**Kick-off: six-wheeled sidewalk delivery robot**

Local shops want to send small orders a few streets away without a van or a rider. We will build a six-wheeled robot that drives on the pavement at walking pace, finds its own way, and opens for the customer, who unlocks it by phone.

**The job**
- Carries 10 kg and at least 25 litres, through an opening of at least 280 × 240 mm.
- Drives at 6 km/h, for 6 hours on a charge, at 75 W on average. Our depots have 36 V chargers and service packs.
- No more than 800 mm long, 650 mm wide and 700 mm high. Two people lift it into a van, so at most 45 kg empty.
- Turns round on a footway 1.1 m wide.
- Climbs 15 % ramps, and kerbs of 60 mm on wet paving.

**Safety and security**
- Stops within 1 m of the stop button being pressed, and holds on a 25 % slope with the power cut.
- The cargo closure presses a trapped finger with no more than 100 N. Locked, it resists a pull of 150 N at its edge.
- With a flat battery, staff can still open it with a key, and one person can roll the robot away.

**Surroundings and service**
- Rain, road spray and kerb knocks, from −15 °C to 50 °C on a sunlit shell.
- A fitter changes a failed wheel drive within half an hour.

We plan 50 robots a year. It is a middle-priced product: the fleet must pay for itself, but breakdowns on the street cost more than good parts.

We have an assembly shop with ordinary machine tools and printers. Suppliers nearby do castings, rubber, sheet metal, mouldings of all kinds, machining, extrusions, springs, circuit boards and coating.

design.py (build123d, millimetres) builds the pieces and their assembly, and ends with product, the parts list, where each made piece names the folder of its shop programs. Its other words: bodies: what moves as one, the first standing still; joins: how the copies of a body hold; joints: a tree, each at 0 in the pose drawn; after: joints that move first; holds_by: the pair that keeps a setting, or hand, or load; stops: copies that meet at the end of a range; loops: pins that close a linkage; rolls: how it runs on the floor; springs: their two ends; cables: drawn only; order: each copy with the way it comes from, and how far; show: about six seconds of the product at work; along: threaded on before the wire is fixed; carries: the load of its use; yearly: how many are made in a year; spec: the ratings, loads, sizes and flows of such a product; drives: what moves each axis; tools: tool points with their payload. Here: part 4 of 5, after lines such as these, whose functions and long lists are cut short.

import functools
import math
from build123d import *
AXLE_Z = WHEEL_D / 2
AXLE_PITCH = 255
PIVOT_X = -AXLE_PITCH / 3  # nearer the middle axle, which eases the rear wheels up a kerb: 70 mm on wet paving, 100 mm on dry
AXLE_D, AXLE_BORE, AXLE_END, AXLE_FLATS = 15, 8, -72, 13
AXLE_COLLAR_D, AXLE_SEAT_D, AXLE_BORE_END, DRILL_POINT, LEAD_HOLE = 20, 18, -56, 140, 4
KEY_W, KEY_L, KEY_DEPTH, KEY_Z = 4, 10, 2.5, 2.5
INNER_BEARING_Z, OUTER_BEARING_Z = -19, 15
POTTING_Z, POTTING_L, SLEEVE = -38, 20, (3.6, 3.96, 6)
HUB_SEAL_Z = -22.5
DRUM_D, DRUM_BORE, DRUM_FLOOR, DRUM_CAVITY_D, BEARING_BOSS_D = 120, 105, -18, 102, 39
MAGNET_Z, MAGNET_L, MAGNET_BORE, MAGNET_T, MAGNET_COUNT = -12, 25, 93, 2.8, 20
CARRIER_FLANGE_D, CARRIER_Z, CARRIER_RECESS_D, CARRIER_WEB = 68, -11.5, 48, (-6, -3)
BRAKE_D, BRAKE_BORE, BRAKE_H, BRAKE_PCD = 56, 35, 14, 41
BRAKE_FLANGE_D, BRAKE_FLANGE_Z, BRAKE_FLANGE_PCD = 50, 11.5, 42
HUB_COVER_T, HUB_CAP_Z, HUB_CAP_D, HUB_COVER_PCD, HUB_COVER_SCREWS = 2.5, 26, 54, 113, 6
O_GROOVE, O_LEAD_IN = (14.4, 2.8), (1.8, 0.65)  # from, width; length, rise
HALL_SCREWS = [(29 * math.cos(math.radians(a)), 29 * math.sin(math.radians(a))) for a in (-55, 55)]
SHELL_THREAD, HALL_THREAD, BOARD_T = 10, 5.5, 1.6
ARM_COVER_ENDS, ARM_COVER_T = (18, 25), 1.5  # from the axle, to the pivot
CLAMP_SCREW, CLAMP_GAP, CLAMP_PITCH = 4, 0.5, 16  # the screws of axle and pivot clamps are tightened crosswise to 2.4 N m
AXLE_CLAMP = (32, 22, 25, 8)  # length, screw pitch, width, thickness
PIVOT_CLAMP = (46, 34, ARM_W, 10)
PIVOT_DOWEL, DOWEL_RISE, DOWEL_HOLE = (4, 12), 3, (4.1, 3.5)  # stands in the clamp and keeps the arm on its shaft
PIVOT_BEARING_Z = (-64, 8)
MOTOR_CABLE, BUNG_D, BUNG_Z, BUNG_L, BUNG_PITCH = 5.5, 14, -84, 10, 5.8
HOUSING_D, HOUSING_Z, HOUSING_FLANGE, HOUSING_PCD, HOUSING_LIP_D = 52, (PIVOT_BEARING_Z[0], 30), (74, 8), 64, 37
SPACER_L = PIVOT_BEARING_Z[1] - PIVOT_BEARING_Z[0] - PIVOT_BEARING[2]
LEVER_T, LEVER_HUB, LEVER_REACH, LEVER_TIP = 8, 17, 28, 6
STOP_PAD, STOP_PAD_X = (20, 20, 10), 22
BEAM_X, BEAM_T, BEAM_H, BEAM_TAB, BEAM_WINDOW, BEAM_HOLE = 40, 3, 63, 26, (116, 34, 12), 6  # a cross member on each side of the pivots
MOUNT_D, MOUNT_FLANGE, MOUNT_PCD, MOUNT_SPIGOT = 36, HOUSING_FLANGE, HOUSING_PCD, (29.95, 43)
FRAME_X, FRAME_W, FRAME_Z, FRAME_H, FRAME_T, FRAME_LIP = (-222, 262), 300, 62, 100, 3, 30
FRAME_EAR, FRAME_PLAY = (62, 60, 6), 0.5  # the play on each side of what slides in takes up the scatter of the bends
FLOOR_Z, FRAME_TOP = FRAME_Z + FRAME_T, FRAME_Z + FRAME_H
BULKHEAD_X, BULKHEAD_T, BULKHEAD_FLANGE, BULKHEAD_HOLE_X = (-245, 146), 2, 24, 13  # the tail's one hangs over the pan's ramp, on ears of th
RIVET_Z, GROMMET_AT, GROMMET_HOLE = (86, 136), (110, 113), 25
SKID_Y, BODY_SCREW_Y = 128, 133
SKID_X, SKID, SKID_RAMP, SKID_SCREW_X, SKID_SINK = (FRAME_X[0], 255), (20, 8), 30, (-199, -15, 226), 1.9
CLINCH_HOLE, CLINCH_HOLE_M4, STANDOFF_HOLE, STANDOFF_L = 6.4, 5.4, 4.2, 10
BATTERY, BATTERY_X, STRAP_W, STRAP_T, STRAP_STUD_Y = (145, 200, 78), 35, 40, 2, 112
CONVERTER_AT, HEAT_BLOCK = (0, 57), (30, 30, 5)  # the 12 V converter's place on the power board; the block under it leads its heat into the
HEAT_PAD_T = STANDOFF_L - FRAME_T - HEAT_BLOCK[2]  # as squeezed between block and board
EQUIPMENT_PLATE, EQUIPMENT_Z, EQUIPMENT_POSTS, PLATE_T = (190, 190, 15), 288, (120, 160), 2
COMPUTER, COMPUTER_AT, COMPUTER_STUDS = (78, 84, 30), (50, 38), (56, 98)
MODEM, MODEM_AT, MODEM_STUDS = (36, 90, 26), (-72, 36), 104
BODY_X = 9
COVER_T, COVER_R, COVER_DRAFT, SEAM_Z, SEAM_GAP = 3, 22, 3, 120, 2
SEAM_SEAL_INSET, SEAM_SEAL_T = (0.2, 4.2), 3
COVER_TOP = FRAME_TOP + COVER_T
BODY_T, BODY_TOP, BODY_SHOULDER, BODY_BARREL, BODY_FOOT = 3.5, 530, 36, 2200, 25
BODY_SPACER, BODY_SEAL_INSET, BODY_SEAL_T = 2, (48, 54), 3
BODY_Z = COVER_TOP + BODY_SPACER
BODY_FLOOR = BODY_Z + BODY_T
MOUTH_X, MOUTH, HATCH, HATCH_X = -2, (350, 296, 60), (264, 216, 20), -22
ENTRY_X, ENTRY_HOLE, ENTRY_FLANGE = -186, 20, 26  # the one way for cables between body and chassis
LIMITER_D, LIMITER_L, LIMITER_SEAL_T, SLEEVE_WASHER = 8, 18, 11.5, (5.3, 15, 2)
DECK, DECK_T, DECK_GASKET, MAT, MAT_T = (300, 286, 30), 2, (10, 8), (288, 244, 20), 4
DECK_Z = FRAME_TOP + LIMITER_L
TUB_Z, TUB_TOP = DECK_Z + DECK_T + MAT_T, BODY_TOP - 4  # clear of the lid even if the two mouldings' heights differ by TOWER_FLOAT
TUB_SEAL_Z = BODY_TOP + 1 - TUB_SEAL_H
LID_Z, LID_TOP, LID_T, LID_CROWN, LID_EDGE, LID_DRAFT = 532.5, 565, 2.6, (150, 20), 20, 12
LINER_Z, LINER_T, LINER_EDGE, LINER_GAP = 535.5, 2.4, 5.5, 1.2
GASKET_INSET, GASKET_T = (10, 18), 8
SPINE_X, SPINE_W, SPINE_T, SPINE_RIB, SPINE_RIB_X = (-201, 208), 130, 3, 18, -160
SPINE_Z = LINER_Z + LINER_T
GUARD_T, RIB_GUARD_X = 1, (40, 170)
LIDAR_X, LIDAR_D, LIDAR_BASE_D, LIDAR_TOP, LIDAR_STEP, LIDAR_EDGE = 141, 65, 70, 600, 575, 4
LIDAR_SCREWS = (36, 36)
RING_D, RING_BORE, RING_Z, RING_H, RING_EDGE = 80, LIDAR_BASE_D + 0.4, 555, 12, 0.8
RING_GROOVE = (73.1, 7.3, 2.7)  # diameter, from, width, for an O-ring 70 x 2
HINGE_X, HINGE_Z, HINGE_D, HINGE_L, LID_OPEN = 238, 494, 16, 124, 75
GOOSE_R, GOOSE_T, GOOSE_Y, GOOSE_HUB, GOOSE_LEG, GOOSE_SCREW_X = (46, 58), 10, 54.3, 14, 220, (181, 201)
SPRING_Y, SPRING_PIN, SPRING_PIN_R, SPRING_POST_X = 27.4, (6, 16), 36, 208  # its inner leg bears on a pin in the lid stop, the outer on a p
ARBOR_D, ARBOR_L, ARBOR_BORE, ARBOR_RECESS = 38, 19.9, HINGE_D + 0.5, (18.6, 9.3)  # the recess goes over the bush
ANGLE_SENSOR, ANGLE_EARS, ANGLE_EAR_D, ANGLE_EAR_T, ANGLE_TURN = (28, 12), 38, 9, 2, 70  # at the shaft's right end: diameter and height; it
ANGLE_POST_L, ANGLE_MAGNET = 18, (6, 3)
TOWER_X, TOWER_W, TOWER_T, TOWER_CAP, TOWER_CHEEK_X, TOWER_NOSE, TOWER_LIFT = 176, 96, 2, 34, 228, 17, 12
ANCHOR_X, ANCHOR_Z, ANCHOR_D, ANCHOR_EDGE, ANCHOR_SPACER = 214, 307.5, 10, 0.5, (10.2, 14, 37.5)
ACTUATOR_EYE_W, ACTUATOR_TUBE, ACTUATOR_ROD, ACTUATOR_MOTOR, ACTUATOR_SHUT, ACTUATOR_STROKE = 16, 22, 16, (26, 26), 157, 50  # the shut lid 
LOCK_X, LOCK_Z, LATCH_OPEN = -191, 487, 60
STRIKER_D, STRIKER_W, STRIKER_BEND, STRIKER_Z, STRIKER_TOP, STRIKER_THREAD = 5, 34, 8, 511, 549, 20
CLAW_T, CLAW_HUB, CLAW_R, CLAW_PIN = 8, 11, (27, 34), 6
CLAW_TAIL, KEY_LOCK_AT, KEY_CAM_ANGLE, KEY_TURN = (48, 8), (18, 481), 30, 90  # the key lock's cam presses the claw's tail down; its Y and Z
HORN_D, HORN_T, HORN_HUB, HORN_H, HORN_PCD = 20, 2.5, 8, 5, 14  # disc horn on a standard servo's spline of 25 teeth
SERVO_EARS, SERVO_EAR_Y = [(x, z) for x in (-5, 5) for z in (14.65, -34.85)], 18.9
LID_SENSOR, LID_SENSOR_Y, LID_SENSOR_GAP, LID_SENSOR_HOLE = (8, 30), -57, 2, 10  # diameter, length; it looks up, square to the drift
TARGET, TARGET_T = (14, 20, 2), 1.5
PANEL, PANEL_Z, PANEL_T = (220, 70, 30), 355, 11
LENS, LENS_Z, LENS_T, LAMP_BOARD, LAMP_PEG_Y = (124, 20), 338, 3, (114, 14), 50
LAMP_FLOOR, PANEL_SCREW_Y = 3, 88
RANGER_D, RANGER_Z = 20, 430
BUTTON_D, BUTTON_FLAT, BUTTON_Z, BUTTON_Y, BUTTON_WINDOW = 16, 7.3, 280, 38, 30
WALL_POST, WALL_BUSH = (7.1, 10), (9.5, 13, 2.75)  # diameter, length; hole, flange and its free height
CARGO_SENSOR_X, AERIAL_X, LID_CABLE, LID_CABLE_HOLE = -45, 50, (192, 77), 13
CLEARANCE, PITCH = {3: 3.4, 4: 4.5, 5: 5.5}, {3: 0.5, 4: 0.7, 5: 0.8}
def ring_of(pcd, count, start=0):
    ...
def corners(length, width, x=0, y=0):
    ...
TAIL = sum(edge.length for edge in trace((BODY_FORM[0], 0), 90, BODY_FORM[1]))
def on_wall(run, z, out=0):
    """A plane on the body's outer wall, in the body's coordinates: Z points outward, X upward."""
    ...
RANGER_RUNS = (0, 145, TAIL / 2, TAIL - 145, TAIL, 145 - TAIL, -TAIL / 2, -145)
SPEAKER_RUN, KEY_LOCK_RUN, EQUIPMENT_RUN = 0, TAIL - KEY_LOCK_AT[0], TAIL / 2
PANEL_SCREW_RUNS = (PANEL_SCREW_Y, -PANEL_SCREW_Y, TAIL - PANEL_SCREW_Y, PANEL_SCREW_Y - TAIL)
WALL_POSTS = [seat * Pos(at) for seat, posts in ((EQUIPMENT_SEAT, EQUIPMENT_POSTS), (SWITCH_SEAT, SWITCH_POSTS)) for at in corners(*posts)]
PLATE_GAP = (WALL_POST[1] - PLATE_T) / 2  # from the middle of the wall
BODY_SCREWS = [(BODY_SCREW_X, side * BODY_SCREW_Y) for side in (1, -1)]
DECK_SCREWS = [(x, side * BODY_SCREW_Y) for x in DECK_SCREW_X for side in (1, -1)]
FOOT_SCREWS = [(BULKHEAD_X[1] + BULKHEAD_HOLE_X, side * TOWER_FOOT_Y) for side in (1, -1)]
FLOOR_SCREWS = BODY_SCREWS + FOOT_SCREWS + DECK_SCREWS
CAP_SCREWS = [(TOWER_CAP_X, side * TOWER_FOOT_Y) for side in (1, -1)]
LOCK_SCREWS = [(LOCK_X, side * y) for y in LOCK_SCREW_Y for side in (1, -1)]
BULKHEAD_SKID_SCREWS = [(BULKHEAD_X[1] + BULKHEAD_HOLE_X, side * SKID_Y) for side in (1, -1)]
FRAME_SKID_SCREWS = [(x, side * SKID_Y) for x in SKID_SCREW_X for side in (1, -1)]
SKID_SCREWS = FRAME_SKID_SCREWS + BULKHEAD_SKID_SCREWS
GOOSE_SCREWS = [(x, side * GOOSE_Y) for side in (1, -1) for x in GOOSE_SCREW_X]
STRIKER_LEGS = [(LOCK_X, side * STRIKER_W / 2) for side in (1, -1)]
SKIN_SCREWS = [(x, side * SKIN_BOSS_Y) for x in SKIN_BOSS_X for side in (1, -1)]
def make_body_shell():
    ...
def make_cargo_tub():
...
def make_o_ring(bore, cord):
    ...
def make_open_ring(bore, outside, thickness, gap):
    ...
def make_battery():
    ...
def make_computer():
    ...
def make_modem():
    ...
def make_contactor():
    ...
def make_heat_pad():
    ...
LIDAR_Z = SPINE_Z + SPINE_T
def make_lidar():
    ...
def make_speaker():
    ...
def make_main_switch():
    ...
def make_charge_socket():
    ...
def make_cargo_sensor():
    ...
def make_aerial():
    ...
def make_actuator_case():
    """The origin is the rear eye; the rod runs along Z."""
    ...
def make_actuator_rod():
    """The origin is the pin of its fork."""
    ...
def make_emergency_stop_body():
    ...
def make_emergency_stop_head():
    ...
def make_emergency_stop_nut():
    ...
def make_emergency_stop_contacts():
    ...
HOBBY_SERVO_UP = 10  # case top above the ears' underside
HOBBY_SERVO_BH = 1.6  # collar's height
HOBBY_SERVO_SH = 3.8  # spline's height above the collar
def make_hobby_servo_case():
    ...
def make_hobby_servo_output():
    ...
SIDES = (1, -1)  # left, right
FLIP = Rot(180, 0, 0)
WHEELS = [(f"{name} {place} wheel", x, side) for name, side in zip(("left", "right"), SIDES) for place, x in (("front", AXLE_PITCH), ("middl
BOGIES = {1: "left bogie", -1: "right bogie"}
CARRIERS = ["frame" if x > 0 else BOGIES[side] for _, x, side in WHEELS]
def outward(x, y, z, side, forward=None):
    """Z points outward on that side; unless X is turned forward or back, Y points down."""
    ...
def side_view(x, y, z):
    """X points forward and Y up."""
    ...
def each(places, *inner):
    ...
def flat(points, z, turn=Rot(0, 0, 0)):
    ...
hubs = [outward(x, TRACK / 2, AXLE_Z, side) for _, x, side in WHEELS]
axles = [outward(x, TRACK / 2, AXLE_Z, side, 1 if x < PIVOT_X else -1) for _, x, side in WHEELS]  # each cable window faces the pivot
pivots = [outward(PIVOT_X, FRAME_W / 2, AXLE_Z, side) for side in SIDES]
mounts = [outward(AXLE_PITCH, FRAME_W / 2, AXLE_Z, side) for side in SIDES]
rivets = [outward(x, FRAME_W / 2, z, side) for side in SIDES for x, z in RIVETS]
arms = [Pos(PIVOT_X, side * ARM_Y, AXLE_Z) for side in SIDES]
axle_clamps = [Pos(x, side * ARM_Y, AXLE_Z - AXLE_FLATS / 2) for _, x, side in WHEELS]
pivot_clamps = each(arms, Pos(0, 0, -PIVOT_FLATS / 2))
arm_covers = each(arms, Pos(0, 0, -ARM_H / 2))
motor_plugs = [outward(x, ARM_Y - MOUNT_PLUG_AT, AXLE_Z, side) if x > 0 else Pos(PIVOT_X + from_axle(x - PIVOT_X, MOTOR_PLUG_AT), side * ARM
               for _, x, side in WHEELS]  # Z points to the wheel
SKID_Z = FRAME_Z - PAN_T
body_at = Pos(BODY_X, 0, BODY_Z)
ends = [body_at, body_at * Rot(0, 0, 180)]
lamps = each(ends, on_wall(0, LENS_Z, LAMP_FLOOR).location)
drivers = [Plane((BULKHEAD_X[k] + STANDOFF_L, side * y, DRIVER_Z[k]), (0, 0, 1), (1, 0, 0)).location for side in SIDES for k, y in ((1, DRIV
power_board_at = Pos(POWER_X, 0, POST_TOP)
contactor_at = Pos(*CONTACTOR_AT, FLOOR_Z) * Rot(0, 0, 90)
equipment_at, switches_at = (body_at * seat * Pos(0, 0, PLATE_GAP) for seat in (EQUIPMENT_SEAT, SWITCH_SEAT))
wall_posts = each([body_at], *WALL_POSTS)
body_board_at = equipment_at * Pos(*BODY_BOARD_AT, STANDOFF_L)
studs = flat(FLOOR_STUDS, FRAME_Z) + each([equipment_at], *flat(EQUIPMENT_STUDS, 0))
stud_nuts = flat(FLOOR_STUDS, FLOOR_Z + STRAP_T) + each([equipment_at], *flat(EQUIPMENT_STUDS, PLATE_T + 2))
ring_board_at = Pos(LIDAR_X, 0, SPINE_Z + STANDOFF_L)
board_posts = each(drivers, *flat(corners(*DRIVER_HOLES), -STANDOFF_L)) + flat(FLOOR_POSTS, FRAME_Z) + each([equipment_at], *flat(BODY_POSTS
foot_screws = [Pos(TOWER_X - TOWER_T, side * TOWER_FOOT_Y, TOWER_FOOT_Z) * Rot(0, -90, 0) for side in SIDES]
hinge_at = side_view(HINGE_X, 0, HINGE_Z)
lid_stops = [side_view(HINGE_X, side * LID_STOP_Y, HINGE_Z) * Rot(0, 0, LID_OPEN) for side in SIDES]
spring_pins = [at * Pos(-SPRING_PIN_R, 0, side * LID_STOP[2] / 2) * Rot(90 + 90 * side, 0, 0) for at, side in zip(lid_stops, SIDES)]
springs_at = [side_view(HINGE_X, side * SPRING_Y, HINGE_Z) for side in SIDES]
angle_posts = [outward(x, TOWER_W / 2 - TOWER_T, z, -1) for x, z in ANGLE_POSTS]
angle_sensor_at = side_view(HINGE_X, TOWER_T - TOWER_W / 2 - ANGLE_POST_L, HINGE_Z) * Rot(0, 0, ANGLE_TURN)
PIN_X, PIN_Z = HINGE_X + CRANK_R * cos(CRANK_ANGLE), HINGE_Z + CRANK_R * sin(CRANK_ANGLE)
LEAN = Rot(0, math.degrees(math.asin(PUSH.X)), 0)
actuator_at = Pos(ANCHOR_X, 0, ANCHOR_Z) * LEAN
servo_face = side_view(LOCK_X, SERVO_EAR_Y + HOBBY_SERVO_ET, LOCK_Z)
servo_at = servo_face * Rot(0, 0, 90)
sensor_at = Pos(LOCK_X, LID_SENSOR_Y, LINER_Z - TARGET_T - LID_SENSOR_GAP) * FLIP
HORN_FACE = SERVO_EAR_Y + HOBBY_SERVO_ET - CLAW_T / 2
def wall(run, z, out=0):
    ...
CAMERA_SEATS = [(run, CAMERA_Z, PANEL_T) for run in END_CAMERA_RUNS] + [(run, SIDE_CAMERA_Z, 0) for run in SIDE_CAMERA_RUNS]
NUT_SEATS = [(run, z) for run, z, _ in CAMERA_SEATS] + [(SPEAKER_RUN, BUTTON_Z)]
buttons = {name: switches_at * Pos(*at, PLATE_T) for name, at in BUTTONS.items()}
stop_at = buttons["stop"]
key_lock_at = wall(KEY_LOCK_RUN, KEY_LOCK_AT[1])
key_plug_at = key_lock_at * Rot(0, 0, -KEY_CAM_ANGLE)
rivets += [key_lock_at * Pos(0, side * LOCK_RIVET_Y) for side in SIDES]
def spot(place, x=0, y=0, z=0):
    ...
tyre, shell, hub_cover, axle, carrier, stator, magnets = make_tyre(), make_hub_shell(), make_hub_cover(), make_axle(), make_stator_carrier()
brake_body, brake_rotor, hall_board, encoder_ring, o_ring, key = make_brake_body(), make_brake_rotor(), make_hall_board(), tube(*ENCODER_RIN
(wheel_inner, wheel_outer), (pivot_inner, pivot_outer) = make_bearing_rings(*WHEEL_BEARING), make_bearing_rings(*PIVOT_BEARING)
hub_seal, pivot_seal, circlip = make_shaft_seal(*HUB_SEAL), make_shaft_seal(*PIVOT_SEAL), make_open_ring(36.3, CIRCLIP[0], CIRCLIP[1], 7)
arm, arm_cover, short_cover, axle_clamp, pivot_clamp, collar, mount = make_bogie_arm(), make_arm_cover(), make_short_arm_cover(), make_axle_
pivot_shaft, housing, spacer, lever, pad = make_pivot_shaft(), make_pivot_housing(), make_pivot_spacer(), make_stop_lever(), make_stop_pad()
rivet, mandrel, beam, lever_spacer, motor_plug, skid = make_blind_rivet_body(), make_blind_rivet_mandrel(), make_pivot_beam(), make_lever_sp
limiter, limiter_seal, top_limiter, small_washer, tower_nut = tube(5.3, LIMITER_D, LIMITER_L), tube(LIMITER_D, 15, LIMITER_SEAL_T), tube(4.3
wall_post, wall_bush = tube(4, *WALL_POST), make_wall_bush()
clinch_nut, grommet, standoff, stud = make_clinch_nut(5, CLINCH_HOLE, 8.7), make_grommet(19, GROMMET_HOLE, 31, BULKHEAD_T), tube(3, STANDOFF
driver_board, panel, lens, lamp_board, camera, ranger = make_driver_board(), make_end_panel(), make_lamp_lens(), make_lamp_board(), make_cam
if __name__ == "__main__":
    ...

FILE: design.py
    hinge_arm, bush, e_clip, tapping_screw, insert, washer = make_hinge_arm(), make_bush(), make_open_ring(5, 11, 0.7, 4.1), make_tapping_screw(), tube(4, 5, 8).transformed(offset=(0, 0, -8)), tube(5.3, 15, 1)
    nut_m4, nut_m5, pivot_nut, panel_nut, hinge_pin = make_nut(4, 7, 3.2), make_nut(5, 8, 4.7), make_nut(20, 30, 10), make_nut(16, 19, 4), tube(2.4, HINGE_PIN, 2 * GOOSE_HUB)
    front_seal, rear_seal, bung, potting, sleeve = make_front_slot_seal(), make_rear_slot_seal(), make_pivot_bung(), tube(MOTOR_CABLE, AXLE_BORE, POTTING_L), tube(*SLEEVE)
    body_spacer, anchor_spacer, boss, sensor_nut = tube(8.4, 16, BODY_SPACER), make_anchor_spacer(), make_skin_boss(), make_nut(LID_SENSOR[0], *SENSOR_NUT)
    lid_stop, stop_pin, spring_pin, arbor, angle_post = make_lid_stop(), tube(3, STOP_PIN, 2 * GOOSE_HUB), make_pin(*SPRING_PIN), make_spring_arbor(), tube(3, STANDOFF_HOLE, ANGLE_POST_L)
    wheel_bearings, pivot_bearings = (Pos(0, 0, INNER_BEARING_Z), Pos(0, 0, OUTER_BEARING_Z)), [Pos(0, 0, z) for z in PIVOT_BEARING_Z]
    assembly = Compound(children=[
        Pos(0, 0, FRAME_Z) * make_frame(),  # Frame-1
        Pos(BULKHEAD_X[0], 0, FLOOR_Z) * make_tail_bulkhead(),  # Tail bulkhead-1
        Pos(BULKHEAD_X[1], 0, FLOOR_Z) * make_bulkhead(),  # Bulkhead-1
        *[Pos(PIVOT_X, 0, AXLE_Z) * Rot(0, 0, turn) * beam for turn in (0, 180)],  # Pivot beam
        outward(AXLE_PITCH, 0, AXLE_Z, 1) * make_cross_tube(),  # Cross tube-1
        *[at * rivet for at in rivets],  # Rivet
        *[at * mandrel for at in rivets],  # Rivet mandrel
        *[Pos(BULKHEAD_X[1], side * GROMMET_AT[0], GROMMET_AT[1]) * Rot(0, 90, 0) * grommet for side in SIDES],  # Grommet
        *[at * clinch_nut for at in flat(BODY_SCREWS + DECK_SCREWS, FRAME_TOP - FRAME_T, FLIP)],  # Lip nut
        *[at * clinch_nut for at in flat(FRAME_SKID_SCREWS, FLOOR_Z)],  # Floor nut
        *[at * clinch_nut for at in flat(BULKHEAD_SKID_SCREWS, FLOOR_Z + BULKHEAD_T) + flat(FOOT_SCREWS, FRAME_TOP - BULKHEAD_T, FLIP)],  # Bulkhead nut
        *[at * standoff for at in board_posts],  # Standoff
        *[at * make_screw("ISO7380", 3, 6) for at in each(board_posts, Pos(0, 0, STANDOFF_L + BOARD_T))],  # Board screw
        *[at * stud for at in studs],  # Stud
        *[at * nut_m4 for at in stud_nuts],  # Stud nut
        *[at * driver_board for at in drivers],  # Driver board
        power_board_at * make_power_board(),  # Power board-1
        power_board_at * Pos(*CONVERTER_AT, -HEAT_PAD_T - HEAT_BLOCK[2]) * make_heat_block(),  # Heat block-1
        power_board_at * Pos(*CONVERTER_AT, -HEAT_PAD_T) * make_heat_pad(),  # Heat pad-1
        contactor_at * make_contactor(),  # Contactor-1
        Pos(BATTERY_X, 0, FLOOR_Z) * make_battery(),  # Battery-1
        Pos(BATTERY_X, 0, FLOOR_Z) * make_battery_strap(),  # Battery strap-1
        Pos(0, 0, SEAM_Z) * make_chassis_cover(),  # Chassis cover-1
        Pos(0, 0, SEAM_Z - SEAM_GAP) * FLIP * make_belly_pan(),  # Belly pan-1
        Pos(0, 0, SEAM_Z - SEAM_SEAL_T) * make_seam_seal(),  # Seam seal-1
        *[Pos(0, side * SKID_Y, SKID_Z) * skid for side in SIDES],  # Skid
        *[at * make_screw("ISO10642", 5, 20) for at in flat(SKID_SCREWS, SKID_Z - SKID[1] + SKID_SINK, FLIP)],  # Skid screw
        *[at * Pos(0, 0, MOUNT_TOP) * front_seal for at in mounts],  # Front slot seal
        *[at * Pos(0, 0, HOUSING_Z[1]) * rear_seal for at in pivots],  # Rear slot seal
        *[at * housing for at in pivots],  # Pivot housing
        *[at * mount for at in mounts],  # Front mount
        *[at * make_screw("ISO4762", 5, 16) for at in each(pivots, *flat(ring_of(HOUSING_PCD, 4, 45), -FRAME_T - FRAME_PLAY - BEAM_T, FLIP))],  # Beam screw
        *[at * make_screw("ISO4762", 5, 10) for at in each(mounts, *flat(ring_of(MOUNT_PCD, 4, 45), -FRAME_T, FLIP))],  # Flange screw
        *[at * pivot_outer for at in each(pivots, *pivot_bearings)],  # Pivot bearing outer
        *[at * pivot_inner for at in each(pivots, *pivot_bearings)],  # Pivot bearing inner
        *[at * Pos(0, 0, PIVOT_BEARING_Z[1] - SPACER_L) * spacer for at in pivots],  # Pivot spacer
        *[at * Pos(0, 0, LEVER_Z + LEVER_T) * lever_spacer for at in pivots],  # Lever spacer
        *[at * Pos(0, 0, PIVOT_SHOULDER) * circlip for at in pivots],  # Pivot circlip
        *[at * Pos(0, 0, HOUSING_Z[1]) * FLIP * pivot_seal for at in pivots],  # Pivot seal
        *[at * pivot_shaft for at in pivots],  # Pivot shaft
        *[at * Pos(0, 0, BUNG_Z) * bung for at in pivots],  # Pivot bung
        *[at * Pos(0, 0, LEVER_Z) * lever for at in pivots],  # Stop lever
        *[at * Pos(0, 0, LEVER_Z) * FLIP * pivot_nut for at in pivots],  # Pivot nut
        *[Pos(PIVOT_X + x, side * (FRAME_W / 2 + LEVER_Z + LEVER_T / 2), FLOOR_Z) * pad for side in SIDES for x in (STOP_PAD_X, -STOP_PAD_X)],  # Stop pad
        *[at * arm for at in arms],  # Bogie arm
        *[at * pivot_clamp for at in pivot_clamps],  # Pivot clamp
        *[at * Pos(0, 0, DOWEL_RISE - PIVOT_DOWEL[1]) * make_pin(*PIVOT_DOWEL) for at in pivot_clamps],  # Pivot dowel

        *[at * make_screw("ISO4762", CLAMP_SCREW, 20) for at in each(pivot_clamps, *flat(corners(PIVOT_CLAMP[1], CLAMP_PITCH), -PIVOT_CLAMP[3], FLIP))],  # Pivot clamp screw
        *[at * arm_cover for at in arm_covers],  # Arm cover
        *[at * short_cover for at in arm_covers],  # Short arm cover
        *[at * make_screw("ISO7380", 3, 8) for at in each(arm_covers, *flat(ARM_COVER_HOLES, -ARM_COVER_T, FLIP))],  # Arm cover screw
        *[at * motor_plug for at in motor_plugs],  # Motor plug
        *[at * axle_clamp for at in axle_clamps],  # Axle clamp
        *[at * make_screw("ISO4762", CLAMP_SCREW, 18) for at in each(axle_clamps, *flat(corners(AXLE_CLAMP[1], CLAMP_PITCH), -AXLE_CLAMP[3], FLIP))],  # Axle clamp screw
        *[at * Pos(0, 0, MOUNT_TOP) * collar for at in mounts],  # Axle collar
        *[at * axle for at in axles],  # Axle
        *[at * Pos(AXLE_SEAT_D / 2 - KEY_DEPTH, 0, KEY_Z) * Rot(0, 90, 0) * key for at in axles],  # Key
        *[at * Pos(0, 0, POTTING_Z) * potting for at in axles],  # Potting
        *[at * Pos(0, 0, AXLE_BORE / 2) * sleeve for at in each(axles, *[Pos(0, 0, LEAD_HOLE_Z) * Rot(0, turn, 0) for turn in (90, -90)])],  # Lead sleeve
        *[at * carrier for at in axles],  # Stator carrier
        *[at * stator for at in axles],  # Stator
        *[at * Pos(0, 0, CARRIER_WEB[1]) * brake_body for at in axles],  # Brake body
        *[at * make_screw("ISO7380", 3, 8) for at in each(axles, *flat(ring_of(BRAKE_PCD, 3, 90), CARRIER_WEB[0], FLIP))],  # Brake screw
        *[at * Pos(0, 0, CARRIER_Z) * FLIP * hall_board for at in axles],  # Hall board
        *[at * make_screw("ISO7380", 3, 6) for at in each(axles, *flat(HALL_SCREWS, CARRIER_Z - BOARD_T, FLIP))],  # Hall screw
        *[at * wheel_inner for at in each(hubs, *wheel_bearings)],  # Wheel bearing inner
        *[at * wheel_outer for at in each(hubs, *wheel_bearings)],  # Wheel bearing outer
        *[at * shell for at in hubs],  # Hub shell
        *[at * Pos(0, 0, HUB_SEAL_Z) * hub_seal for at in hubs],  # Hub seal
        *[at * Pos(0, 0, DRUM_FLOOR) * encoder_ring for at in hubs],  # Encoder ring
        *[at * Pos(0, 0, MAGNET_Z) * magnets for at in hubs],  # Magnet ring
        *[at * brake_rotor for at in hubs],  # Brake rotor
        *[at * hub_cover for at in hubs],  # Hub cover
        *[at * Pos(0, 0, O_GROOVE[0] + O_GROOVE[1] / 2) * o_ring for at in hubs],  # Hub O-ring
        *[at * make_screw("ISO7380", 4, 10) for at in each(hubs, *flat(ring_of(HUB_COVER_PCD, HUB_COVER_SCREWS), COVER_FACE))],  # Hub screw
        *[at * make_screw("ISO10642", 3, 14) for at in each(hubs, *flat(ring_of(BRAKE_FLANGE_PCD, 3), HUB_CAP_Z))],  # Rotor screw
        *[at * tyre for at in hubs],  # Tyre
        Pos(BODY_X, 0, COVER_TOP) * make_body_seal(),  # Body seal-1
        *[at * body_spacer for at in flat(FLOOR_SCREWS, COVER_TOP)],  # Body spacer
        body_at * make_body_shell(),  # Body shell-1
        *[at * limiter for at in flat(FLOOR_SCREWS, FRAME_TOP)],  # Body limiter
        *[at * limiter_seal for at in flat(FLOOR_SCREWS, BODY_FLOOR)],  # Limiter seal
        *[at * tube(*SLEEVE_WASHER) for at in flat(BODY_SCREWS, DECK_Z)],  # Sleeve washer
        *[at * washer for at in foot_screws],  # Body washer
        *[at * make_screw("ISO7380", 5, 25) for at in flat(BODY_SCREWS, DECK_Z + SLEEVE_WASHER[2]) + flat(FOOT_SCREWS, DECK_Z + TOWER_T) + flat(DECK_SCREWS, DECK_Z + DECK_T)],  # Body screw
        Pos(ENTRY_X, 0, BODY_Z) * make_cable_entry(),  # Cable entry-1
        Pos(HATCH_X, 0, DECK_Z) * make_deck_gasket(),  # Deck gasket-1
        Pos(HATCH_X, 0, DECK_Z) * make_deck(),  # Deck-1
        Pos(HATCH_X, 0, DECK_Z + DECK_T) * make_deck_mat(),  # Deck mat-1
        Pos(MOUTH_X, 0, TUB_Z) * make_cargo_tub(),  # Cargo tub-1
        Pos(MOUTH_X, 0, TUB_SEAL_Z) * make_tub_seal(),  # Tub seal-1
        *[at * turn * Pos(0, 0, BODY_T / 2) * wall_bush for turn in (Rot(0, 0, 0), FLIP) for at in wall_posts],  # Wall bush
        *[at * Pos(0, 0, PLATE_GAP + PLATE_T) * FLIP * wall_post for at in wall_posts],  # Wall post
        *[at * small_washer for at in each(wall_posts, Pos(0, 0, -PLATE_GAP) * FLIP) + flat(CAP_SCREWS + LOCK_SCREWS, BODY_TOP)],  # Wall washer
        *[at * Pos(0, 0, -PLATE_GAP - 1) * FLIP * make_screw("ISO7380", 4, 8) for at in wall_posts],  # Wall screw
        *[at * top_limiter for at in flat(CAP_SCREWS + LOCK_SCREWS, BODY_TOP - BODY_T)],  # Top limiter
        equipment_at * make_equipment_plate(),  # Equipment plate-1
        equipment_at * Pos(*COMPUTER_AT, PLATE_T) * make_computer(),  # Computer-1
        equipment_at * Pos(*MODEM_AT, PLATE_T) * make_modem(),  # Modem-1
        body_board_at * make_body_board(),  # Body board-1
        switches_at * make_switch_plate(),  # Switch plate-1
        switches_at * make_switch_gasket(),  # Switch gasket-1
        Pos(BODY_X, 0, LINER_Z - GASKET_T) * make_lid_gasket(),  # Lid gasket-1
        *[at * PANEL_SEAT.location * panel for at in ends],  # End panel
        *[at * lamp_board for at in lamps],  # Lamp board
        *[wall(run, PANEL_Z, -BODY_T) * FLIP * tapping_screw for run in PANEL_SCREW_RUNS],  # Panel screw
        *[at * Pos(0, 0, PANEL_T - LENS_T - LAMP_FLOOR) * lens for at in lamps],  # Lamp lens
        *[wall(*seat) * camera for seat in CAMERA_SEATS],  # Camera
        *[wall(run, RANGER_Z) * ranger for run in RANGER_RUNS],  # Ranger
        wall(SPEAKER_RUN, BUTTON_Z) * make_speaker(),  # Speaker-1
        stop_at * make_emergency_stop_body(),  # Stop button body-1
        stop_at * make_emergency_stop_head(),  # Stop button head-1
        stop_at * make_emergency_stop_nut(),  # Stop button nut-1
        stop_at * make_emergency_stop_contacts(),  # Stop button contacts-1
        buttons["switch"] * make_main_switch(),  # Main switch-1
        buttons["charge"] * make_charge_socket(),  # Charge socket-1
        *[at * panel_nut for at in [wall(run, z, -BODY_T) * FLIP for run, z in NUT_SEATS] + each([buttons["switch"], buttons["charge"]], Pos(0, 0, -PLATE_T) * FLIP) + [Pos(CARGO_SENSOR_X, 0, LIDAR_Z)]],  # Panel nut
        key_lock_at * make_key_lock_barrel(),  # Key lock barrel-1
        key_plug_at * make_key_lock_plug(),  # Key lock plug-1
        key_plug_at * make_key_lock_cam(),  # Key lock cam-1
        key_lock_at * Pos(0, 0, -BODY_T) * FLIP * make_lock_plate(),  # Lock plate-1
        key_lock_at * Pos(0, 0, -BODY_T - PLATE_T) * FLIP * Rot(0, 0, 90) * make_nut(KEY_LOCK[0], *KEY_LOCK_NUT),  # Key lock nut-1
        Pos(TOWER_X, 0, BODY_FLOOR) * make_hinge_tower(),  # Hinge tower-1
        *[at * tower_nut for at in flat(CAP_SCREWS, BODY_TOP - BODY_T - TOWER_T, FLIP)],  # Tower nut
        *[at * make_screw("ISO7380", 4, 10) for at in flat(CAP_SCREWS, BODY_TOP + 1)],  # Tower screw
        Pos(TOWER_X, 0, DECK_Z) * make_tower_foot(),  # Tower foot-1
        *[at * Pos(0, 0, -2 * TOWER_T) * FLIP * clinch_nut for at in foot_screws],  # Foot nut
        *[at * Pos(0, 0, 1) * make_screw("ISO7380", 5, 10) for at in foot_screws],  # Foot screw
        *[outward(HINGE_X, TOWER_W / 2, HINGE_Z, side) * bush for side in SIDES],  # Hinge bush
        hinge_at * make_hinge_shaft(),  # Hinge shaft-1
        *[side_view(HINGE_X, side * GOOSE_Y, HINGE_Z) * hinge_arm for side in SIDES],  # Hinge arm
        *[Pos(HINGE_X, side * GOOSE_Y, HINGE_Z - GOOSE_HUB) * hinge_pin for side in SIDES],  # Hinge pin
        *[at * lid_stop for at in lid_stops],  # Lid stop
        *[at * Rot(90, 0, 0) * Pos(0, 0, -GOOSE_HUB) * stop_pin for at in lid_stops],  # Lid stop pin
        *[at * spring_pin for at in spring_pins],  # Spring pin
        *[outward(SPRING_POST_X, TOWER_W / 2, SPRING_POST_Z, side) * FLIP * wall_post for side in SIDES],  # Spring post
        *[outward(HINGE_X, TOWER_W / 2 - TOWER_T - 0.3 - ARBOR_L, HINGE_Z, side) * arbor for side in SIDES],  # Spring arbor
        springs_at[0] * make_left_lid_spring(),  # Left lid spring-1
        springs_at[1] * make_right_lid_spring(),  # Right lid spring-1
        hinge_at * Pos(0, 0, HINGE_L / 2 - ANGLE_MAGNET[1]) * turned((0, 0), (ANGLE_MAGNET[0] / 2, 0), (ANGLE_MAGNET[0] / 2, ANGLE_MAGNET[1]), (0, ANGLE_MAGNET[1])),  # Angle magnet-1
        *[at * angle_post for at in angle_posts],  # Angle post
        angle_sensor_at * make_angle_sensor(),  # Angle sensor-1
        *[at * Pos(0, 0, ANGLE_POST_L + ANGLE_EAR_T) * make_screw("ISO7380", 3, 6) for at in angle_posts],  # Angle screw
        hinge_at * make_clutch_hub(),  # Clutch hub-1
        hinge_at * make_clutch_nut(),  # Clutch nut-1
        Pos(HINGE_X - GOOSE_HUB, CLUTCH_PIN_Y, HINGE_Z) * Rot(0, 90, 0) * hinge_pin,  # Clutch pin-1
        hinge_at * make_lid_crank(),  # Lid crank-1
        side_view(PIN_X, 0, PIN_Z) * make_crank_pin(),  # Crank pin-1
        *[outward(PIN_X, CRANK_CLIP_Z, PIN_Z, side) * e_clip for side in SIDES],  # Crank clip
        side_view(ANCHOR_X, 0, ANCHOR_Z) * make_anchor_bar(),  # Anchor bar-1
        *[outward(ANCHOR_X, ANCHOR_L / 2 - ANCHOR_SPACER[2], ANCHOR_Z, side) * anchor_spacer for side in SIDES],  # Anchor spacer
        *[outward(ANCHOR_X, TOWER_W / 2, ANCHOR_Z, side) * make_screw("ISO7380", 5, 10) for side in SIDES],  # Anchor screw
        actuator_at * make_actuator_case(),  # Actuator case-1
        Pos(PIN_X, 0, PIN_Z) * LEAN * make_actuator_rod(),  # Actuator rod-1
        Pos(LOCK_X, 0, LOCK_Z) * make_lock_housing(),  # Lock housing-1
        *[at * insert for at in flat(LOCK_SCREWS, BODY_TOP - BODY_T)],  # Lock insert
        *[at * make_screw("ISO7380", 4, 12) for at in flat(LOCK_SCREWS, BODY_TOP + 1)],  # Lock screw
        side_view(LOCK_X, 0, LOCK_Z) * make_claw(),  # Claw-1
        side_view(LOCK_X, CLAW_T / 2 - 2, LOCK_Z) * make_pin(CLAW_PIN, 20),  # Claw pin-1
        servo_at * make_hobby_servo_case(),  # Servo case-1
        servo_at * make_hobby_servo_output(),  # Servo output-1
        servo_at * make_servo_horn(),  # Servo horn-1
        servo_face * Pos(0, 0, HORN_FACE) * make_screw("ISO7380", 3, 6),  # Horn screw-1
        *[at * make_screw("ISO7380", 3, 8) for at in each([servo_face], *flat(ring_of(HORN_PCD, 2), HORN_FACE - HORN_T, FLIP))],  # Claw screw
        *[at * tapping_screw for at in each([servo_face], *flat(SERVO_EARS, 0, FLIP))],  # Servo screw
        sensor_at * make_pin(*LID_SENSOR),  # Lid sensor-1
        *[Pos(LOCK_X, LID_SENSOR_Y, LOCK_Z + LOCK_TOP - depth) * sensor_nut for depth in (SENSOR_TRAP[1], LOCK_WING_T + SENSOR_NUT[1])],  # Sensor nut
        Pos(LOCK_X, LID_SENSOR_Y, LINER_Z - TARGET_T) * make_sensor_target(),  # Sensor target-1
        Pos(LOCK_X, 0, STRIKER_Z) * make_striker(),  # Striker-1
        *[at * nut_m5 for at in flat(STRIKER_LEGS, LINER_Z, FLIP) + flat(STRIKER_LEGS, LIDAR_Z)],  # Striker nut
        Pos(BODY_X, 0, LID_Z) * make_lid_liner(),  # Lid liner-1
        Pos(0, 0, SPINE_Z) * make_lid_spine(),  # Lid spine-1
        Pos(sum(RIB_GUARD_X) / 2, (SPINE_W - SPINE_T) / 2, SPINE_Z + SPINE_RIB) * make_rib_guard(),  # Rib guard-1
        *[at * make_screw("ISO7380", 4, 12) for at in flat(GOOSE_SCREWS, LIDAR_Z)],  # Lid screw
        Pos(LIDAR_X, 0, LIDAR_Z) * make_lidar(),  # Lidar-1
        *[at * make_screw("ISO7380", 3, 10) for at in flat(corners(*LIDAR_SCREWS, LIDAR_X), LINER_Z, FLIP)],  # Lidar screw
        ring_board_at * make_ring_board(),  # Ring board-1
        Pos(CARGO_SENSOR_X, 0, LINER_Z) * FLIP * make_cargo_sensor(),  # Cargo sensor-1
        Pos(AERIAL_X, 0, LIDAR_Z) * make_aerial(),  # Aerial-1
        Pos(BODY_X, 0, LID_Z) * make_lid_skin(),  # Lid skin-1
        Pos(BODY_X, 0, LID_Z) * make_lid_grip(),  # Lid grip-1
        *[at * boss for at in flat(SKIN_SCREWS, SPINE_Z)],  # Skin boss
        *[at * insert for at in flat(SKIN_SCREWS, SPINE_Z, FLIP)],  # Skin insert
        *[at * make_screw("ISO7380", 4, 10) for at in flat(SKIN_SCREWS, LINER_Z, FLIP)],  # Skin screw
        Pos(LIDAR_X, 0, RING_Z) * make_light_ring(),  # Light ring-1
        Pos(LIDAR_X, 0, RING_Z + RING_GROOVE[1] + RING_GROOVE[2] / 2) * make_o_ring(LIDAR_BASE_D, 2),  # Lidar O-ring-1
    ])


# ---------------------------------------------------------------- Product

def made(name, material, finish, threads=(), **more):
    return {name: {"folder": name.lower().replace(" ", "_"), "material": material, "finish": finish, **({"threads": list(threads)} if threads else {}), **more}}


def bought(name, what, material, finish, grams, threads=(), **more):
    return {name: {"bought": what, "material": material, "finish": finish, "grams": grams, **({"threads": list(threads)} if threads else {}), **more}}


def thread(d, start, end, male=False, pitch=None):
    return {"male": male, "d": d, "pitch": pitch or PITCH[d], "from": list(start), "to": list(end)}


def barrel(length):
    return [thread(16, (0, 0, 0), (0, 0, -length), True, 1)]


def names(piece, count, k=0):
    """The k-th lot of count copies."""
    return [f"{piece}-{k * count + n + 1}" for n in range(count)]


def one(k, *pieces):
    return [f"{piece}-{k + 1}" for piece in pieces]


def put(copies, *moves):
    """One step of assembly; the moves lead from its place outward."""
    step, moves = {"put": [copies] if isinstance(copies, str) else copies}, [Vector(move) for move in moves]
    if len(moves) == 1:
        step.update({"from": [round(v, 4) for v in moves[0].normalized()], "travel": round(moves[0].length)})
    elif moves:
        step["path"] = [[round(v, 2) for v in move] for move in moves]
    return step


def group(name, steps, *moves):
    return [{"group": name, "steps": steps}, put("@" + name, *moves)]


def up(mm):
    return Vector(0, 0, mm)


def ahead(mm):
    return Vector(mm, 0, 0)


def left(mm):
    return Vector(0, mm, 0)


def wheel_steps(k):
    """The lead lies along the axle's groove and out of its end until the wheel is on its arm; only then is it folded aside.
    The inboard bearing is pushed home on the axle by its inner ring. The shell is warmed to 70 C, so that this bearing drops into its seat with no force through the balls."""
    side = WHEELS[k][2]
    inner, outer = ([f"Wheel bearing outer-{2 * k + n}", f"Wheel bearing inner-{2 * k + n}"] for n in (1, 2))
    out, window = left(side * 130), spot(axles[k], x=30) - spot(axles[k])
    core = [put(one(k, "Axle")), *map(put, names("Lead sleeve", 2, k), (window, -window)), {"put": one(k, "Potting"), "in_place": "poured"}, put(one(k, "Key"), window),
            put(one(k, "Stator carrier"), out), put(one(k, "Stator"), out), put(one(k, "Brake body", "Brake rotor"), out),
            put(names("Brake screw", 3, k), -out), put(one(k, "Hall board"), -out), put(names("Hall screw", 2, k), -out), put(inner, -out)]
    cover = [put(one(k, "Hub cover")), put(outer, -out), put(one(k, "Hub O-ring"), -out)]
    return [put(one(k, "Hub shell")), put(one(k, "Hub seal"), out), put(one(k, "Encoder ring"), out), put(one(k, "Magnet ring"), out), *group(f"motor core {k + 1}", core, out),
            put(one(k, "Tyre"), out), *group(f"hub cover {k + 1}", cover, out), put(names("Hub screw", HUB_COVER_SCREWS, k), out), put(names("Rotor screw", 3, k), out)]


def fit_wheel(k, *more):
    return [*group(WHEELS[k][0] + " unit", wheel_steps(k) + list(more), left(WHEELS[k][2] * 70)), put(one(k, "Axle clamp"), up(-60)), put(names("Axle clamp screw", 4, k), up(-60))]


POSTS, POST_SCREWS = (names(piece, len(board_posts)) for piece in ("Standoff", "Board screw"))
POWER_POSTS = slice(4 * len(drivers), 4 * len(drivers) + len(FLOOR_POSTS))
PLATE_POSTS, LID_POSTS = slice(POWER_POSTS.stop, -len(RING_POSTS)), slice(-len(RING_POSTS), None)
STUDS, STUD_NUTS = (names(piece, len(studs)) for piece in ("Stud", "Stud nut"))
BULKHEADS, BULKHEAD_DRIVERS = ("Tail bulkhead-1", "Bulkhead-1"), ((1, 2, 4, 5), (0, 3))


def bulkhead_steps(k):
    posts, screws = ([copy for n in BULKHEAD_DRIVERS[k] for copy in names(piece, 4, n)] for piece in ("Standoff", "Board screw"))
    front = [put(names("Bulkhead nut", 2), up(10), ahead(30)), put(names("Bulkhead nut", 2, 1), up(-10), ahead(30)), put(names("Grommet", 2), ahead(-20))]
    return [put(BULKHEADS[k]), *front * k, put(posts, ahead(-20)), put([f"Driver board-{n + 1}" for n in BULKHEAD_DRIVERS[k]], ahead(30)), put(screws, ahead(30))]

def base_steps():
    steps = [put("Frame-1"), put("Pivot beam-2", ahead(-260)), put("Pivot beam-1", ahead(-200)), *group("rear bulkhead", bulkhead_steps(0), ahead(-40)), *group("front bulkhead", bulkhead_steps(1), ahead(160)),
             put("Cross tube-1", ahead(70))]
    for n, side in enumerate(SIDES):
        out, inward = left(side * 110), (left(side * -45), up(130))
        first, second = ([f"Pivot bearing outer-{2 * n + i}", f"Pivot bearing inner-{2 * n + i}"] for i in (1, 2))
        steps += [put(names("Rivet", len(RIVETS), n) + names("Rivet mandrel", len(RIVETS), n), out), put(names("Lip nut", 8)[n::2], up(-8), *inward), put(names("Floor nut", len(FRAME_SKID_SCREWS))[n::2], up(8), *inward),
                  put(names("Stop pad", 2, n), up(130)),
                  *group(f"pivot {n + 1}", [put(one(n, "Pivot housing")), put(first, -out), put(one(n, "Pivot spacer"), out), put(second, out), put(one(n, "Pivot circlip"), out), put(one(n, "Pivot seal"), out)], out),
                  put(names("Beam screw", 4, n), left(side * -95), up(130)), put(one(n, "Front mount"), out), put(names("Flange screw", 4, n), left(side * -45), ahead(70)),
                  put(one(n, "Front slot seal", "Rear slot seal"), out), put(one(3 * n, "Motor plug"), out)]
    return steps + [put(POSTS[POWER_POSTS], up(-20)), put(STUDS[:len(FLOOR_STUDS)], up(-20)), put("Heat block-1", up(110)), put("Heat pad-1", up(110)), put(["Power board-1", "Contactor-1", "Battery-1"], up(110)), put(POST_SCREWS[POWER_POSTS], up(110)),
                    put("Battery strap-1", up(110)), put(STUD_NUTS[:len(FLOOR_STUDS)], up(110))]


def running_gear_steps():
    steps = []
    for n, side in enumerate(SIDES):
        inward = (left(side * -28), up(110))
        bogie = [put(one(n, "Bogie arm")), put(one(n, "Pivot shaft"), left(side * -40)), *group(f"pivot clamp {n + 1}", [put(one(n, "Pivot clamp")), put(one(n, "Pivot dowel"), up(20))], up(-30)),
                 put(names("Pivot clamp screw", 4, n), up(-30)),
                 *fit_wheel(3 * n + 1), *fit_wheel(3 * n + 2), put(one(n, "Pivot bung"), left(side * -40)), put(names("Motor plug", 3, n)[1:], up(-100)),
                 put(one(n, "Arm cover", "Short arm cover"), up(-100)), put(names("Arm cover screw", 4, n), up(-100))]
        steps += [*group(BOGIES[side] + " unit", bogie, left(side * 170)), put(one(n, "Lever spacer"), *inward), put(one(n, "Stop lever"), *inward), put(one(n, "Pivot nut"), *inward),
                  *fit_wheel(3 * n, put(one(n, "Axle collar"), left(side * -60)))]
    return steps + [*group("cover", [put("Chassis cover-1"), put("Seam seal-1", up(-20))], up(130)), put(["Body seal-1", *names("Body spacer", len(FLOOR_SCREWS))], up(60)),
                    put("Belly pan-1", up(-130)), put(names("Skid", 2), up(-70)), put(names("Skid screw", len(SKID_SCREWS)), up(-70))]


def body_steps():
    def normal(run, z, mm):
        return on_wall(run, z).z_dir * mm
    steps = [put("Body shell-1"), put("Cable entry-1", up(380))]
    for k, run in enumerate((0, TAIL)):
        out = normal(run, LENS_Z, 30)
        steps += group(f"lamp {k + 1}", [put(one(k, "End panel")), put(one(k, "Lamp board"), out), put(one(k, "Lamp lens"), out)], out)
    steps += [put(one(k, "Panel screw"), normal(run, PANEL_Z, -110), up(300)) for k, run in enumerate(PANEL_SCREW_RUNS)]
    for k, (fitting, (run, z)) in enumerate(zip(names("Camera", 6) + ["Speaker-1"], NUT_SEATS)):
        steps += [put(fitting, normal(run, z, 60)), put(one(k, "Panel nut"), normal(run, z, -110), up(300))]
    steps += [put(one(k, "Ranger"), normal(run, RANGER_Z, 50)) for k, run in enumerate(RANGER_RUNS)]
    out = normal(KEY_LOCK_RUN, KEY_LOCK_AT[1], 110)
    steps += [put(one(0, "Key lock barrel", "Key lock plug"), out), *[put(copy, -out, up(300)) for copy in one(0, "Lock plate", "Key lock nut", "Key lock cam")],
              put([copy for piece in ("Rivet", "Rivet mandrel") for copy in names(piece, len(rivets))[-2:]], out)]
    out = normal(TAIL, BUTTON_Z, 60)
    switches = [put("Switch plate-1"), put(names("Wall post", 4, 1), out), put(one(0, "Stop button body", "Stop button head"), out), put(one(0, "Main switch", "Charge socket"), out),
                put(["Stop button nut-1", "Panel nut-8", "Panel nut-9"], -out), put("Stop button contacts-1", -out), put("Switch gasket-1", -out)]
    steps += [put(names("Wall bush", 4, 1), out), *group("switches", switches, out), *[put(names(piece, 4, k), -1.8 * out, up(300)) for piece, k in (("Wall bush", 3), ("Wall washer", 1), ("Wall screw", 1))]]
    out, on_it = normal(EQUIPMENT_RUN, EQUIPMENT_Z, 60), slice(len(FLOOR_STUDS), None)
    equipment = [put("Equipment plate-1"), put(names("Wall post", 4), -out), put(STUDS[on_it] + POSTS[PLATE_POSTS], out), put(one(0, "Computer", "Modem", "Body board"), -out), put(STUD_NUTS[on_it] + POST_SCREWS[PLATE_POSTS], -out)]
    steps += [put(names("Wall bush", 4), -1.8 * out, up(380)), *group("equipment", equipment, -1.8 * out, up(380)), *[put(names(piece, 4, k), out) for piece, k in (("Wall bush", 2), ("Wall washer", 0), ("Wall screw", 0))]]
    lock = [put("Lock housing-1"), put(names("Lock insert", len(LOCK_SCREWS)), up(20)), put("Striker-1", up(30)), put("Claw-1", ahead(-40)), put("Servo horn-1", left(50)), put(names("Claw screw", 2), left(50)),
            put(["Servo case-1", "Servo output-1"], left(60)), put(names("Servo screw", 4), left(50)), put("Horn screw-1", left(-50)), put("Claw pin-1", left(-50)),
            put("Sensor nut-1", up(20)), put("Lid sensor-1", up(-70)), put("Sensor nut-2", up(-70))]
    return steps + [*group("lock", lock, up(-30), ahead(90), up(130)), put(names("Top limiter", 6)[2:], up(30)), put(names("Wall washer", 14)[10:], up(30)), put(names("Lock screw", len(LOCK_SCREWS)), up(30))]


SPRINGS = ("Left lid spring-1", "Right lid spring-1")


def tower_steps():
    clutch = [put("Clutch hub-1"), put("Lid crank-1", left(-30)), put("Clutch nut-1", left(-30))]
    drive = [put(["Actuator case-1", "Actuator rod-1"]), put("Anchor bar-1", left(-100)), put("Anchor spacer-1", left(50)), put("Anchor spacer-2", left(-50)),
             *group("clutch", clutch, up(60)), put("Crank pin-1", left(-40)), put(names("Crank clip", 2), up(-30))]
    balance = []
    for n, side in enumerate(SIDES):
        balance += [*group(f"lid stop {n + 1}", [put(one(n, "Lid stop")), put(one(n, "Spring pin"), left(side * 20))], ahead(70)),
                    *group(f"lid spring {n + 1}", [put(one(n, "Spring arbor")), put(SPRINGS[n], left(side * 30))], ahead(70)), put(one(n, "Hinge bush"), left(side * 30))]
    return [put("Hinge tower-1"), put(names("Tower nut", 2), up(-10), ahead(70)), put(names("Foot nut", 2), ahead(70)), put(names("Angle post", 2), left(30), ahead(70)),
            put("Spring post-1", left(20)), put("Spring post-2", left(-20)), *group("lid drive", drive, ahead(90)), put("Anchor screw-1", left(30)), put("Anchor screw-2", left(-30)), *balance,
            put("Hinge shaft-1", left(130)), put("Clutch pin-1", ahead(50)), put(names("Lid stop pin", 2), spot(lid_stops[0], y=-50) - spot(lid_stops[0])),
            put("Hinge arm-1", left(30)), put("Hinge arm-2", left(-30)), put(names("Hinge pin", 2), up(70)), *[put(copies, left(-30)) for copies in ("Angle magnet-1", "Angle sensor-1", names("Angle screw", 2))]]


def closing_steps():
    """The body's leads are plugged in through the hatch before the deck goes on, and those of the lid before the tub goes in."""
    inside = (ahead(-12), up(390))
    hatch = [put("Deck-1"), put("Deck mat-1", up(20)), put("Deck gasket-1", up(-20))]
    return [put(names("Body limiter", len(FLOOR_SCREWS)), up(390)), put(names("Limiter seal", len(FLOOR_SCREWS)), up(390)), put(names("Sleeve washer", 2), up(390)), put(names("Body screw", 2), up(390)),
            *group("tower", tower_steps(), ahead(-100), up(390)), put(names("Top limiter", 2), up(40)), put(names("Wall washer", 2, 4), up(40)), put(names("Tower screw", 2), up(40)),
            put("Tower foot-1", up(6), *inside), put(names("Body screw", 2, 1), up(390)), put(names("Body washer", 2), *inside), put(names("Foot screw", 2), *inside),
            *group("hatch", hatch, up(20), ahead(MOUTH_X - HATCH_X), up(370)), put(names("Body screw", len(FLOOR_SCREWS))[4:], up(390)),
            *group("tub", [put("Cargo tub-1"), put("Tub seal-1", up(30))], up(390))]


def lid_steps():
    return [put("Lid spine-1"), put(POSTS[LID_POSTS], up(-20)), put("Lid liner-1", up(-30)), put(["Lid gasket-1", "Sensor target-1"], up(-30)), put(["Lidar-1", "Aerial-1", "Rib guard-1"], up(30)), put(names("Lidar screw", 4), up(-30)),
            put("Ring board-1", up(70)), put(POST_SCREWS[LID_POSTS], up(70)), put("Cargo sensor-1", up(-30)), put("Panel nut-10", up(70))]


def skin_steps():
    count = len(SKIN_SCREWS)
    return [put("Lid skin-1"), put(["Light ring-1", "Lid grip-1", *names("Skin boss", count)], up(-40)), put(["Lidar O-ring-1", *names("Skin insert", count)], up(-40))]


def bodies():
    moving = {"frame": []}
    for n, side in enumerate(SIDES):
        moving[BOGIES[side]] = [*one(n, "Bogie arm", "Pivot shaft", "Pivot clamp", "Pivot dowel", "Stop lever", "Pivot nut", "Pivot bung", "Pivot spacer", "Lever spacer", "Arm cover", "Short arm cover"),
                                *names("Pivot bearing inner", 2, n), *names("Pivot clamp screw", 4, n), *names("Arm cover screw", 4, n)]
    for k, ((name, _, _), carrier) in enumerate(zip(WHEELS, CARRIERS)):
        moving[carrier] += [*one(k, "Axle", "Potting", "Key", "Stator carrier", "Stator", "Brake body", "Hall board", "Axle clamp", "Motor plug"), *names("Lead sleeve", 2, k), *names("Brake screw", 3, k), *names("Hall screw", 2, k),
                            *names("Wheel bearing inner", 2, k), *names("Axle clamp screw", 4, k)]
        moving[name] = [*one(k, "Tyre", "Hub shell", "Hub seal", "Encoder ring", "Magnet ring", "Brake rotor", "Hub cover", "Hub O-ring"), *names("Wheel bearing outer", 2, k),
                        *names("Hub screw", HUB_COVER_SCREWS, k), *names("Rotor screw", 3, k)]
    moving["lid"] = [*one(0, "Lid skin", "Lid liner", "Lid gasket", "Rib guard", "Lid spine", "Light ring", "Lidar", "Lidar O-ring", "Ring board", "Cargo sensor", "Aerial", "Striker", "Hinge shaft"),
                     *one(0, "Lid grip", "Sensor target", "Angle magnet", "Clutch hub", "Lid crank", "Clutch nut", "Clutch pin"), *names("Lid stop", 2), *names("Lid stop pin", 2), *names("Spring pin", 2),
                     *[copy for piece in ("Skin boss", "Skin insert", "Skin screw") for copy in names(piece, len(SKIN_SCREWS))],
                     *names("Hinge arm", 2), *names("Hinge pin", 2), *names("Lid screw", 4), *names("Lidar screw", 4), *names("Striker nut", 4), *POSTS[LID_POSTS], *POST_SCREWS[LID_POSTS], "Panel nut-10"]
    return {**moving, "actuator": ["Actuator case-1"], "rod": ["Actuator rod-1", "Crank pin-1", *names("Crank clip", 2)], "key": one(0, "Key lock plug", "Key lock cam"),
            "claw": [*one(0, "Claw", "Servo output", "Servo horn", "Horn screw"), *names("Claw screw", 2)], "stop button": ["Stop button head-1"]}


def joins():
    pairs = []
    for k in range(len(WHEELS)):
        (inner_1, inner_2), (outer_1, outer_2) = names("Wheel bearing inner", 2, k), names("Wheel bearing outer", 2, k)
        axle, shell, cover, carrier = one(k, "Axle", "Hub shell", "Hub cover", "Stator carrier")
        pairs += [[ring, axle, "press"] for ring in (inner_1, inner_2)]  # a push fit, located by the axle's shoulders
        pairs += [[a, b, "press"] for a, b in ((outer_1, shell), (outer_2, cover), (carrier, axle), one(k, "Hub seal", "Hub shell"), one(k, "Tyre", "Hub shell"))]
        pairs += [[*one(k, *pieces), "glue"] for pieces in (("Magnet ring", "Hub shell"), ("Encoder ring", "Hub shell"), ("Stator", "Stator carrier"), ("Potting", "Axle"))]
        pairs += [[sleeve, axle, "glue"] for sleeve in names("Lead sleeve", 2, k)]
    for n in range(2):
        pairs += [[ring, f"Pivot housing-{n + 1}", "press"] for ring in names("Pivot bearing outer", 2, n) + one(n, "Pivot seal")]
        pairs += [[*one(n, *pieces), "press"] for pieces in (("Pivot bung", "Pivot shaft"), ("Pivot dowel", "Pivot clamp"), ("Hinge pin", "Hinge arm"), ("Lid stop pin", "Lid stop"), ("Spring pin", "Lid stop"))]
        pairs += [[pin, "Hinge shaft-1", "press"] for pin in one(n, "Hinge pin", "Lid stop pin")]
        pairs += [[part, "Hinge tower-1", "press"] for part in one(n, "Hinge bush", "Tower nut", "Foot nut", "Spring post", "Angle post")]
        pairs += [[f"Axle collar-{n + 1}", f"Axle-{3 * n + 1}", "glue"], [f"Front mount-{n + 1}", "Cross tube-1", "glue"]]  # retaining compound
        # Each end panel is bedded on butyl tape, which is not drawn
        pairs += [[*one(n, *pieces), "glue"] for pieces in (("Lamp board", "End panel"), ("Lamp lens", "End panel"), ("Front slot seal", "Front mount"), ("Rear slot seal", "Pivot housing"))]
    sheets = [BULKHEADS[x > 0] for _, x, _ in WHEELS for _ in range(4)] + ["Frame-1"] * len(FLOOR_POSTS) + ["Equipment plate-1"] * len(BODY_POSTS) + ["Lid spine-1"] * len(RING_POSTS)
    sheets += ["Frame-1"] * len(FLOOR_STUDS) + ["Equipment plate-1"] * (len(EQUIPMENT_STUDS) + 4) + ["Switch plate-1"] * 4
    pairs += [[post, sheet, "press"] for post, sheet in zip(POSTS + STUDS + names("Wall post", len(WALL_POSTS)), sheets)]
    pairs += [[part, "Frame-1", "press"] for part in names("Lip nut", len(BODY_SCREWS + DECK_SCREWS)) + names("Floor nut", len(FRAME_SKID_SCREWS))]
    pairs += [[nut, "Bulkhead-1", "press"] for nut in names("Bulkhead nut", 4)]
    pairs += [[insert, "Lock housing-1", "press"] for insert in names("Lock insert", len(LOCK_SCREWS))]
    for k in range(len(SKIN_SCREWS)):
        pairs += [[*one(k, "Skin insert", "Skin boss"), "press"], [*one(k, "Skin boss"), "Lid skin-1", "glue"]]
    pairs += [[pad, "Frame-1", "glue"] for pad in names("Stop pad", 4)] + [[ranger, "Body shell-1", "snap"] for ranger in names("Ranger", len(RANGER_RUNS))]
    bonded = (("Claw pin", "Lock housing"), ("Seam seal", "Chassis cover"), ("Body seal", "Chassis cover"), ("Deck mat", "Deck"), ("Lid gasket", "Lid liner"), ("Lid spine", "Lid liner"),
              ("Aerial", "Lid spine"), ("Rib guard", "Lid spine"), ("Light ring", "Lid skin"), ("Lid grip", "Lid skin"), ("Deck gasket", "Deck"), ("Switch gasket", "Switch plate"),
              ("Sensor target", "Lid liner"), ("Angle magnet", "Hinge shaft"), ("Heat block", "Frame"), ("Heat pad", "Heat block"))
    pinned = (("Clutch pin", "Clutch hub"), ("Clutch pin", "Hinge shaft"))
    return pairs + [[*one(0, *pieces), "glue"] for pieces in bonded] + [[*one(0, *pieces), "press"] for pieces in pinned] + [["Cargo tub-1", "Deck mat-1", "rests"], ["Tub seal-1", "Cargo tub-1", "press"], ["Cable entry-1", "Body shell-1", "snap"]]


GREY, BRIGHT = "#777777 plastic", "aluminium"
MOTOR = "outer-rotor brushless motor kit 105 x 20, 36 V, 4 N m, 10 N m peak, 18 slots, 20 poles"
BRAKE = "thin spring-applied twin-disc brake 2.6 N m, 36 V, 1.4 W to hold off and 16 W for 0.1 s to lift, 56 x 18"
ACTUATOR = f"electric linear actuator 12 V 1.5 A, 300 N, 12 mm/s, stroke {ACTUATOR_STROKE}, self-locking screw that holds 500 N, with end switches and potentiometer, IP65"
CLUTCH = "friction torque limiter 45 x 33, 2 to 10 N m, set to 3.5 N m, bore 16 with cross hole"
CAM_LOCK = "cam lock 16 x 25, cam 30, keyed alike, key comes out only at rest"
SERVO = "hobby servo standard 60 g, digital, 180 deg, 2 N m, IP67"
SPLINE_TOP = HOBBY_SERVO_UP + HOBBY_SERVO_BH + HOBBY_SERVO_SH
STOP_BUTTON = "emergency stop button 16 mm, 30 mm head, twist release, 2 NC, IP65"
RIVET = "blind rivet 4 x 10, dome, aluminium, grip 5 to 6.5"
ANGLE = "contactless Hall angle sensor with its magnet, 5 V 0.05 W, 0.5 to 4.5 V over 120 deg, holes 38 apart, IP67"
# Machine screws and nuts go in with medium-strength thread locker, which also seals the rotor screws and those in the body's floor.
STANDARD = {
    "Lip nut": "CLINCH M5", "Bulkhead nut": "CLINCH M5", "Floor nut": "CLINCH M5", "Foot nut": "CLINCH M5", "Tower nut": "CLINCH M4", "Standoff": f"STANDOFF M3x{STANDOFF_L}", "Stud": "STUD M4x12", "Stud nut": "ISO4032 M4",
    "Wall post": f"STANDOFF M4x{WALL_POST[1]}", "Wall screw": "ISO7380 M4x8", "Foot screw": "ISO7380 M5x10", "Skid screw": "ISO10642 M5x20", "Beam screw": "ISO4762 M5x16",
    "Board screw": "ISO7380 M3x6", "Flange screw": "ISO4762 M5x10", "Pivot nut": "ISO4035 M20x1", "Pivot clamp screw": "ISO4762 M4x20",
    "Pivot bearing outer": "BEARING 6004", "Pivot bearing inner": "BEARING 6004", "Wheel bearing outer": "BEARING 6002", "Wheel bearing inner": "BEARING 6002",
    "Arm cover screw": "ISO7380 M3x8", "Axle clamp screw": "ISO4762 M4x18", "Brake screw": "ISO7380 M3x8", "Hall screw": "ISO7380 M3x6",
    "Hub screw": "ISO7380 M4x10", "Rotor screw": "ISO10642 M3x14", "Body screw": "ISO7380 M5x25", "Panel screw": "TAPPING 2.9x9.5", "Servo screw": "TAPPING 2.9x9.5",
    "Tower screw": "ISO7380 M4x10", "Anchor screw": "ISO7380 M5x10", "Crank clip": "DIN6799 5", "Sensor nut": "ISO4035 M8x1", "Claw pin": "ISO2338 6x20", "Pivot dowel": "ISO2338 4x12", "Lock insert": "INSERT M4x8",
    "Lock screw": "ISO7380 M4x12", "Lid screw": "ISO7380 M4x12", "Striker nut": "ISO4032 M5", "Lidar screw": "ISO7380 M3x10", "Horn screw": "ISO7380 M3x6", "Claw screw": "ISO7380 M3x8",
    "Skin insert": "INSERT M4x8", "Skin screw": "ISO7380 M4x10", "Lidar O-ring": "ORING 70x2",
    "Spring pin": "ISO2338 6x16", "Spring post": f"STANDOFF M4x{WALL_POST[1]}", "Angle post": f"STANDOFF M3x{ANGLE_POST_L}", "Angle screw": "ISO7380 M3x6"}

pieces = {
    **made("Body shell", "HDPE", "white plastic"), **made("Cargo tub", "HDPE", "light grey plastic"), **made("Chassis cover", "ASA", GREY), **made("Belly pan", "ASA", GREY),
    **made("Lid skin", "PC", "#0a0a0a gloss plastic"), **made("Lid liner", "ABS", "dark grey plastic"), **made("Skin boss", "ABS", "black plastic"), **made("Light ring", "acrylic", "#28a0d2 plastic"),
    **made("End panel", "PA12", "black plastic"), **made("Lamp lens", "acrylic", "#28a0d2 plastic"), **made("Lock housing", "PA12", "black plastic"), **made("Lid grip", "PA12", "black plastic"),
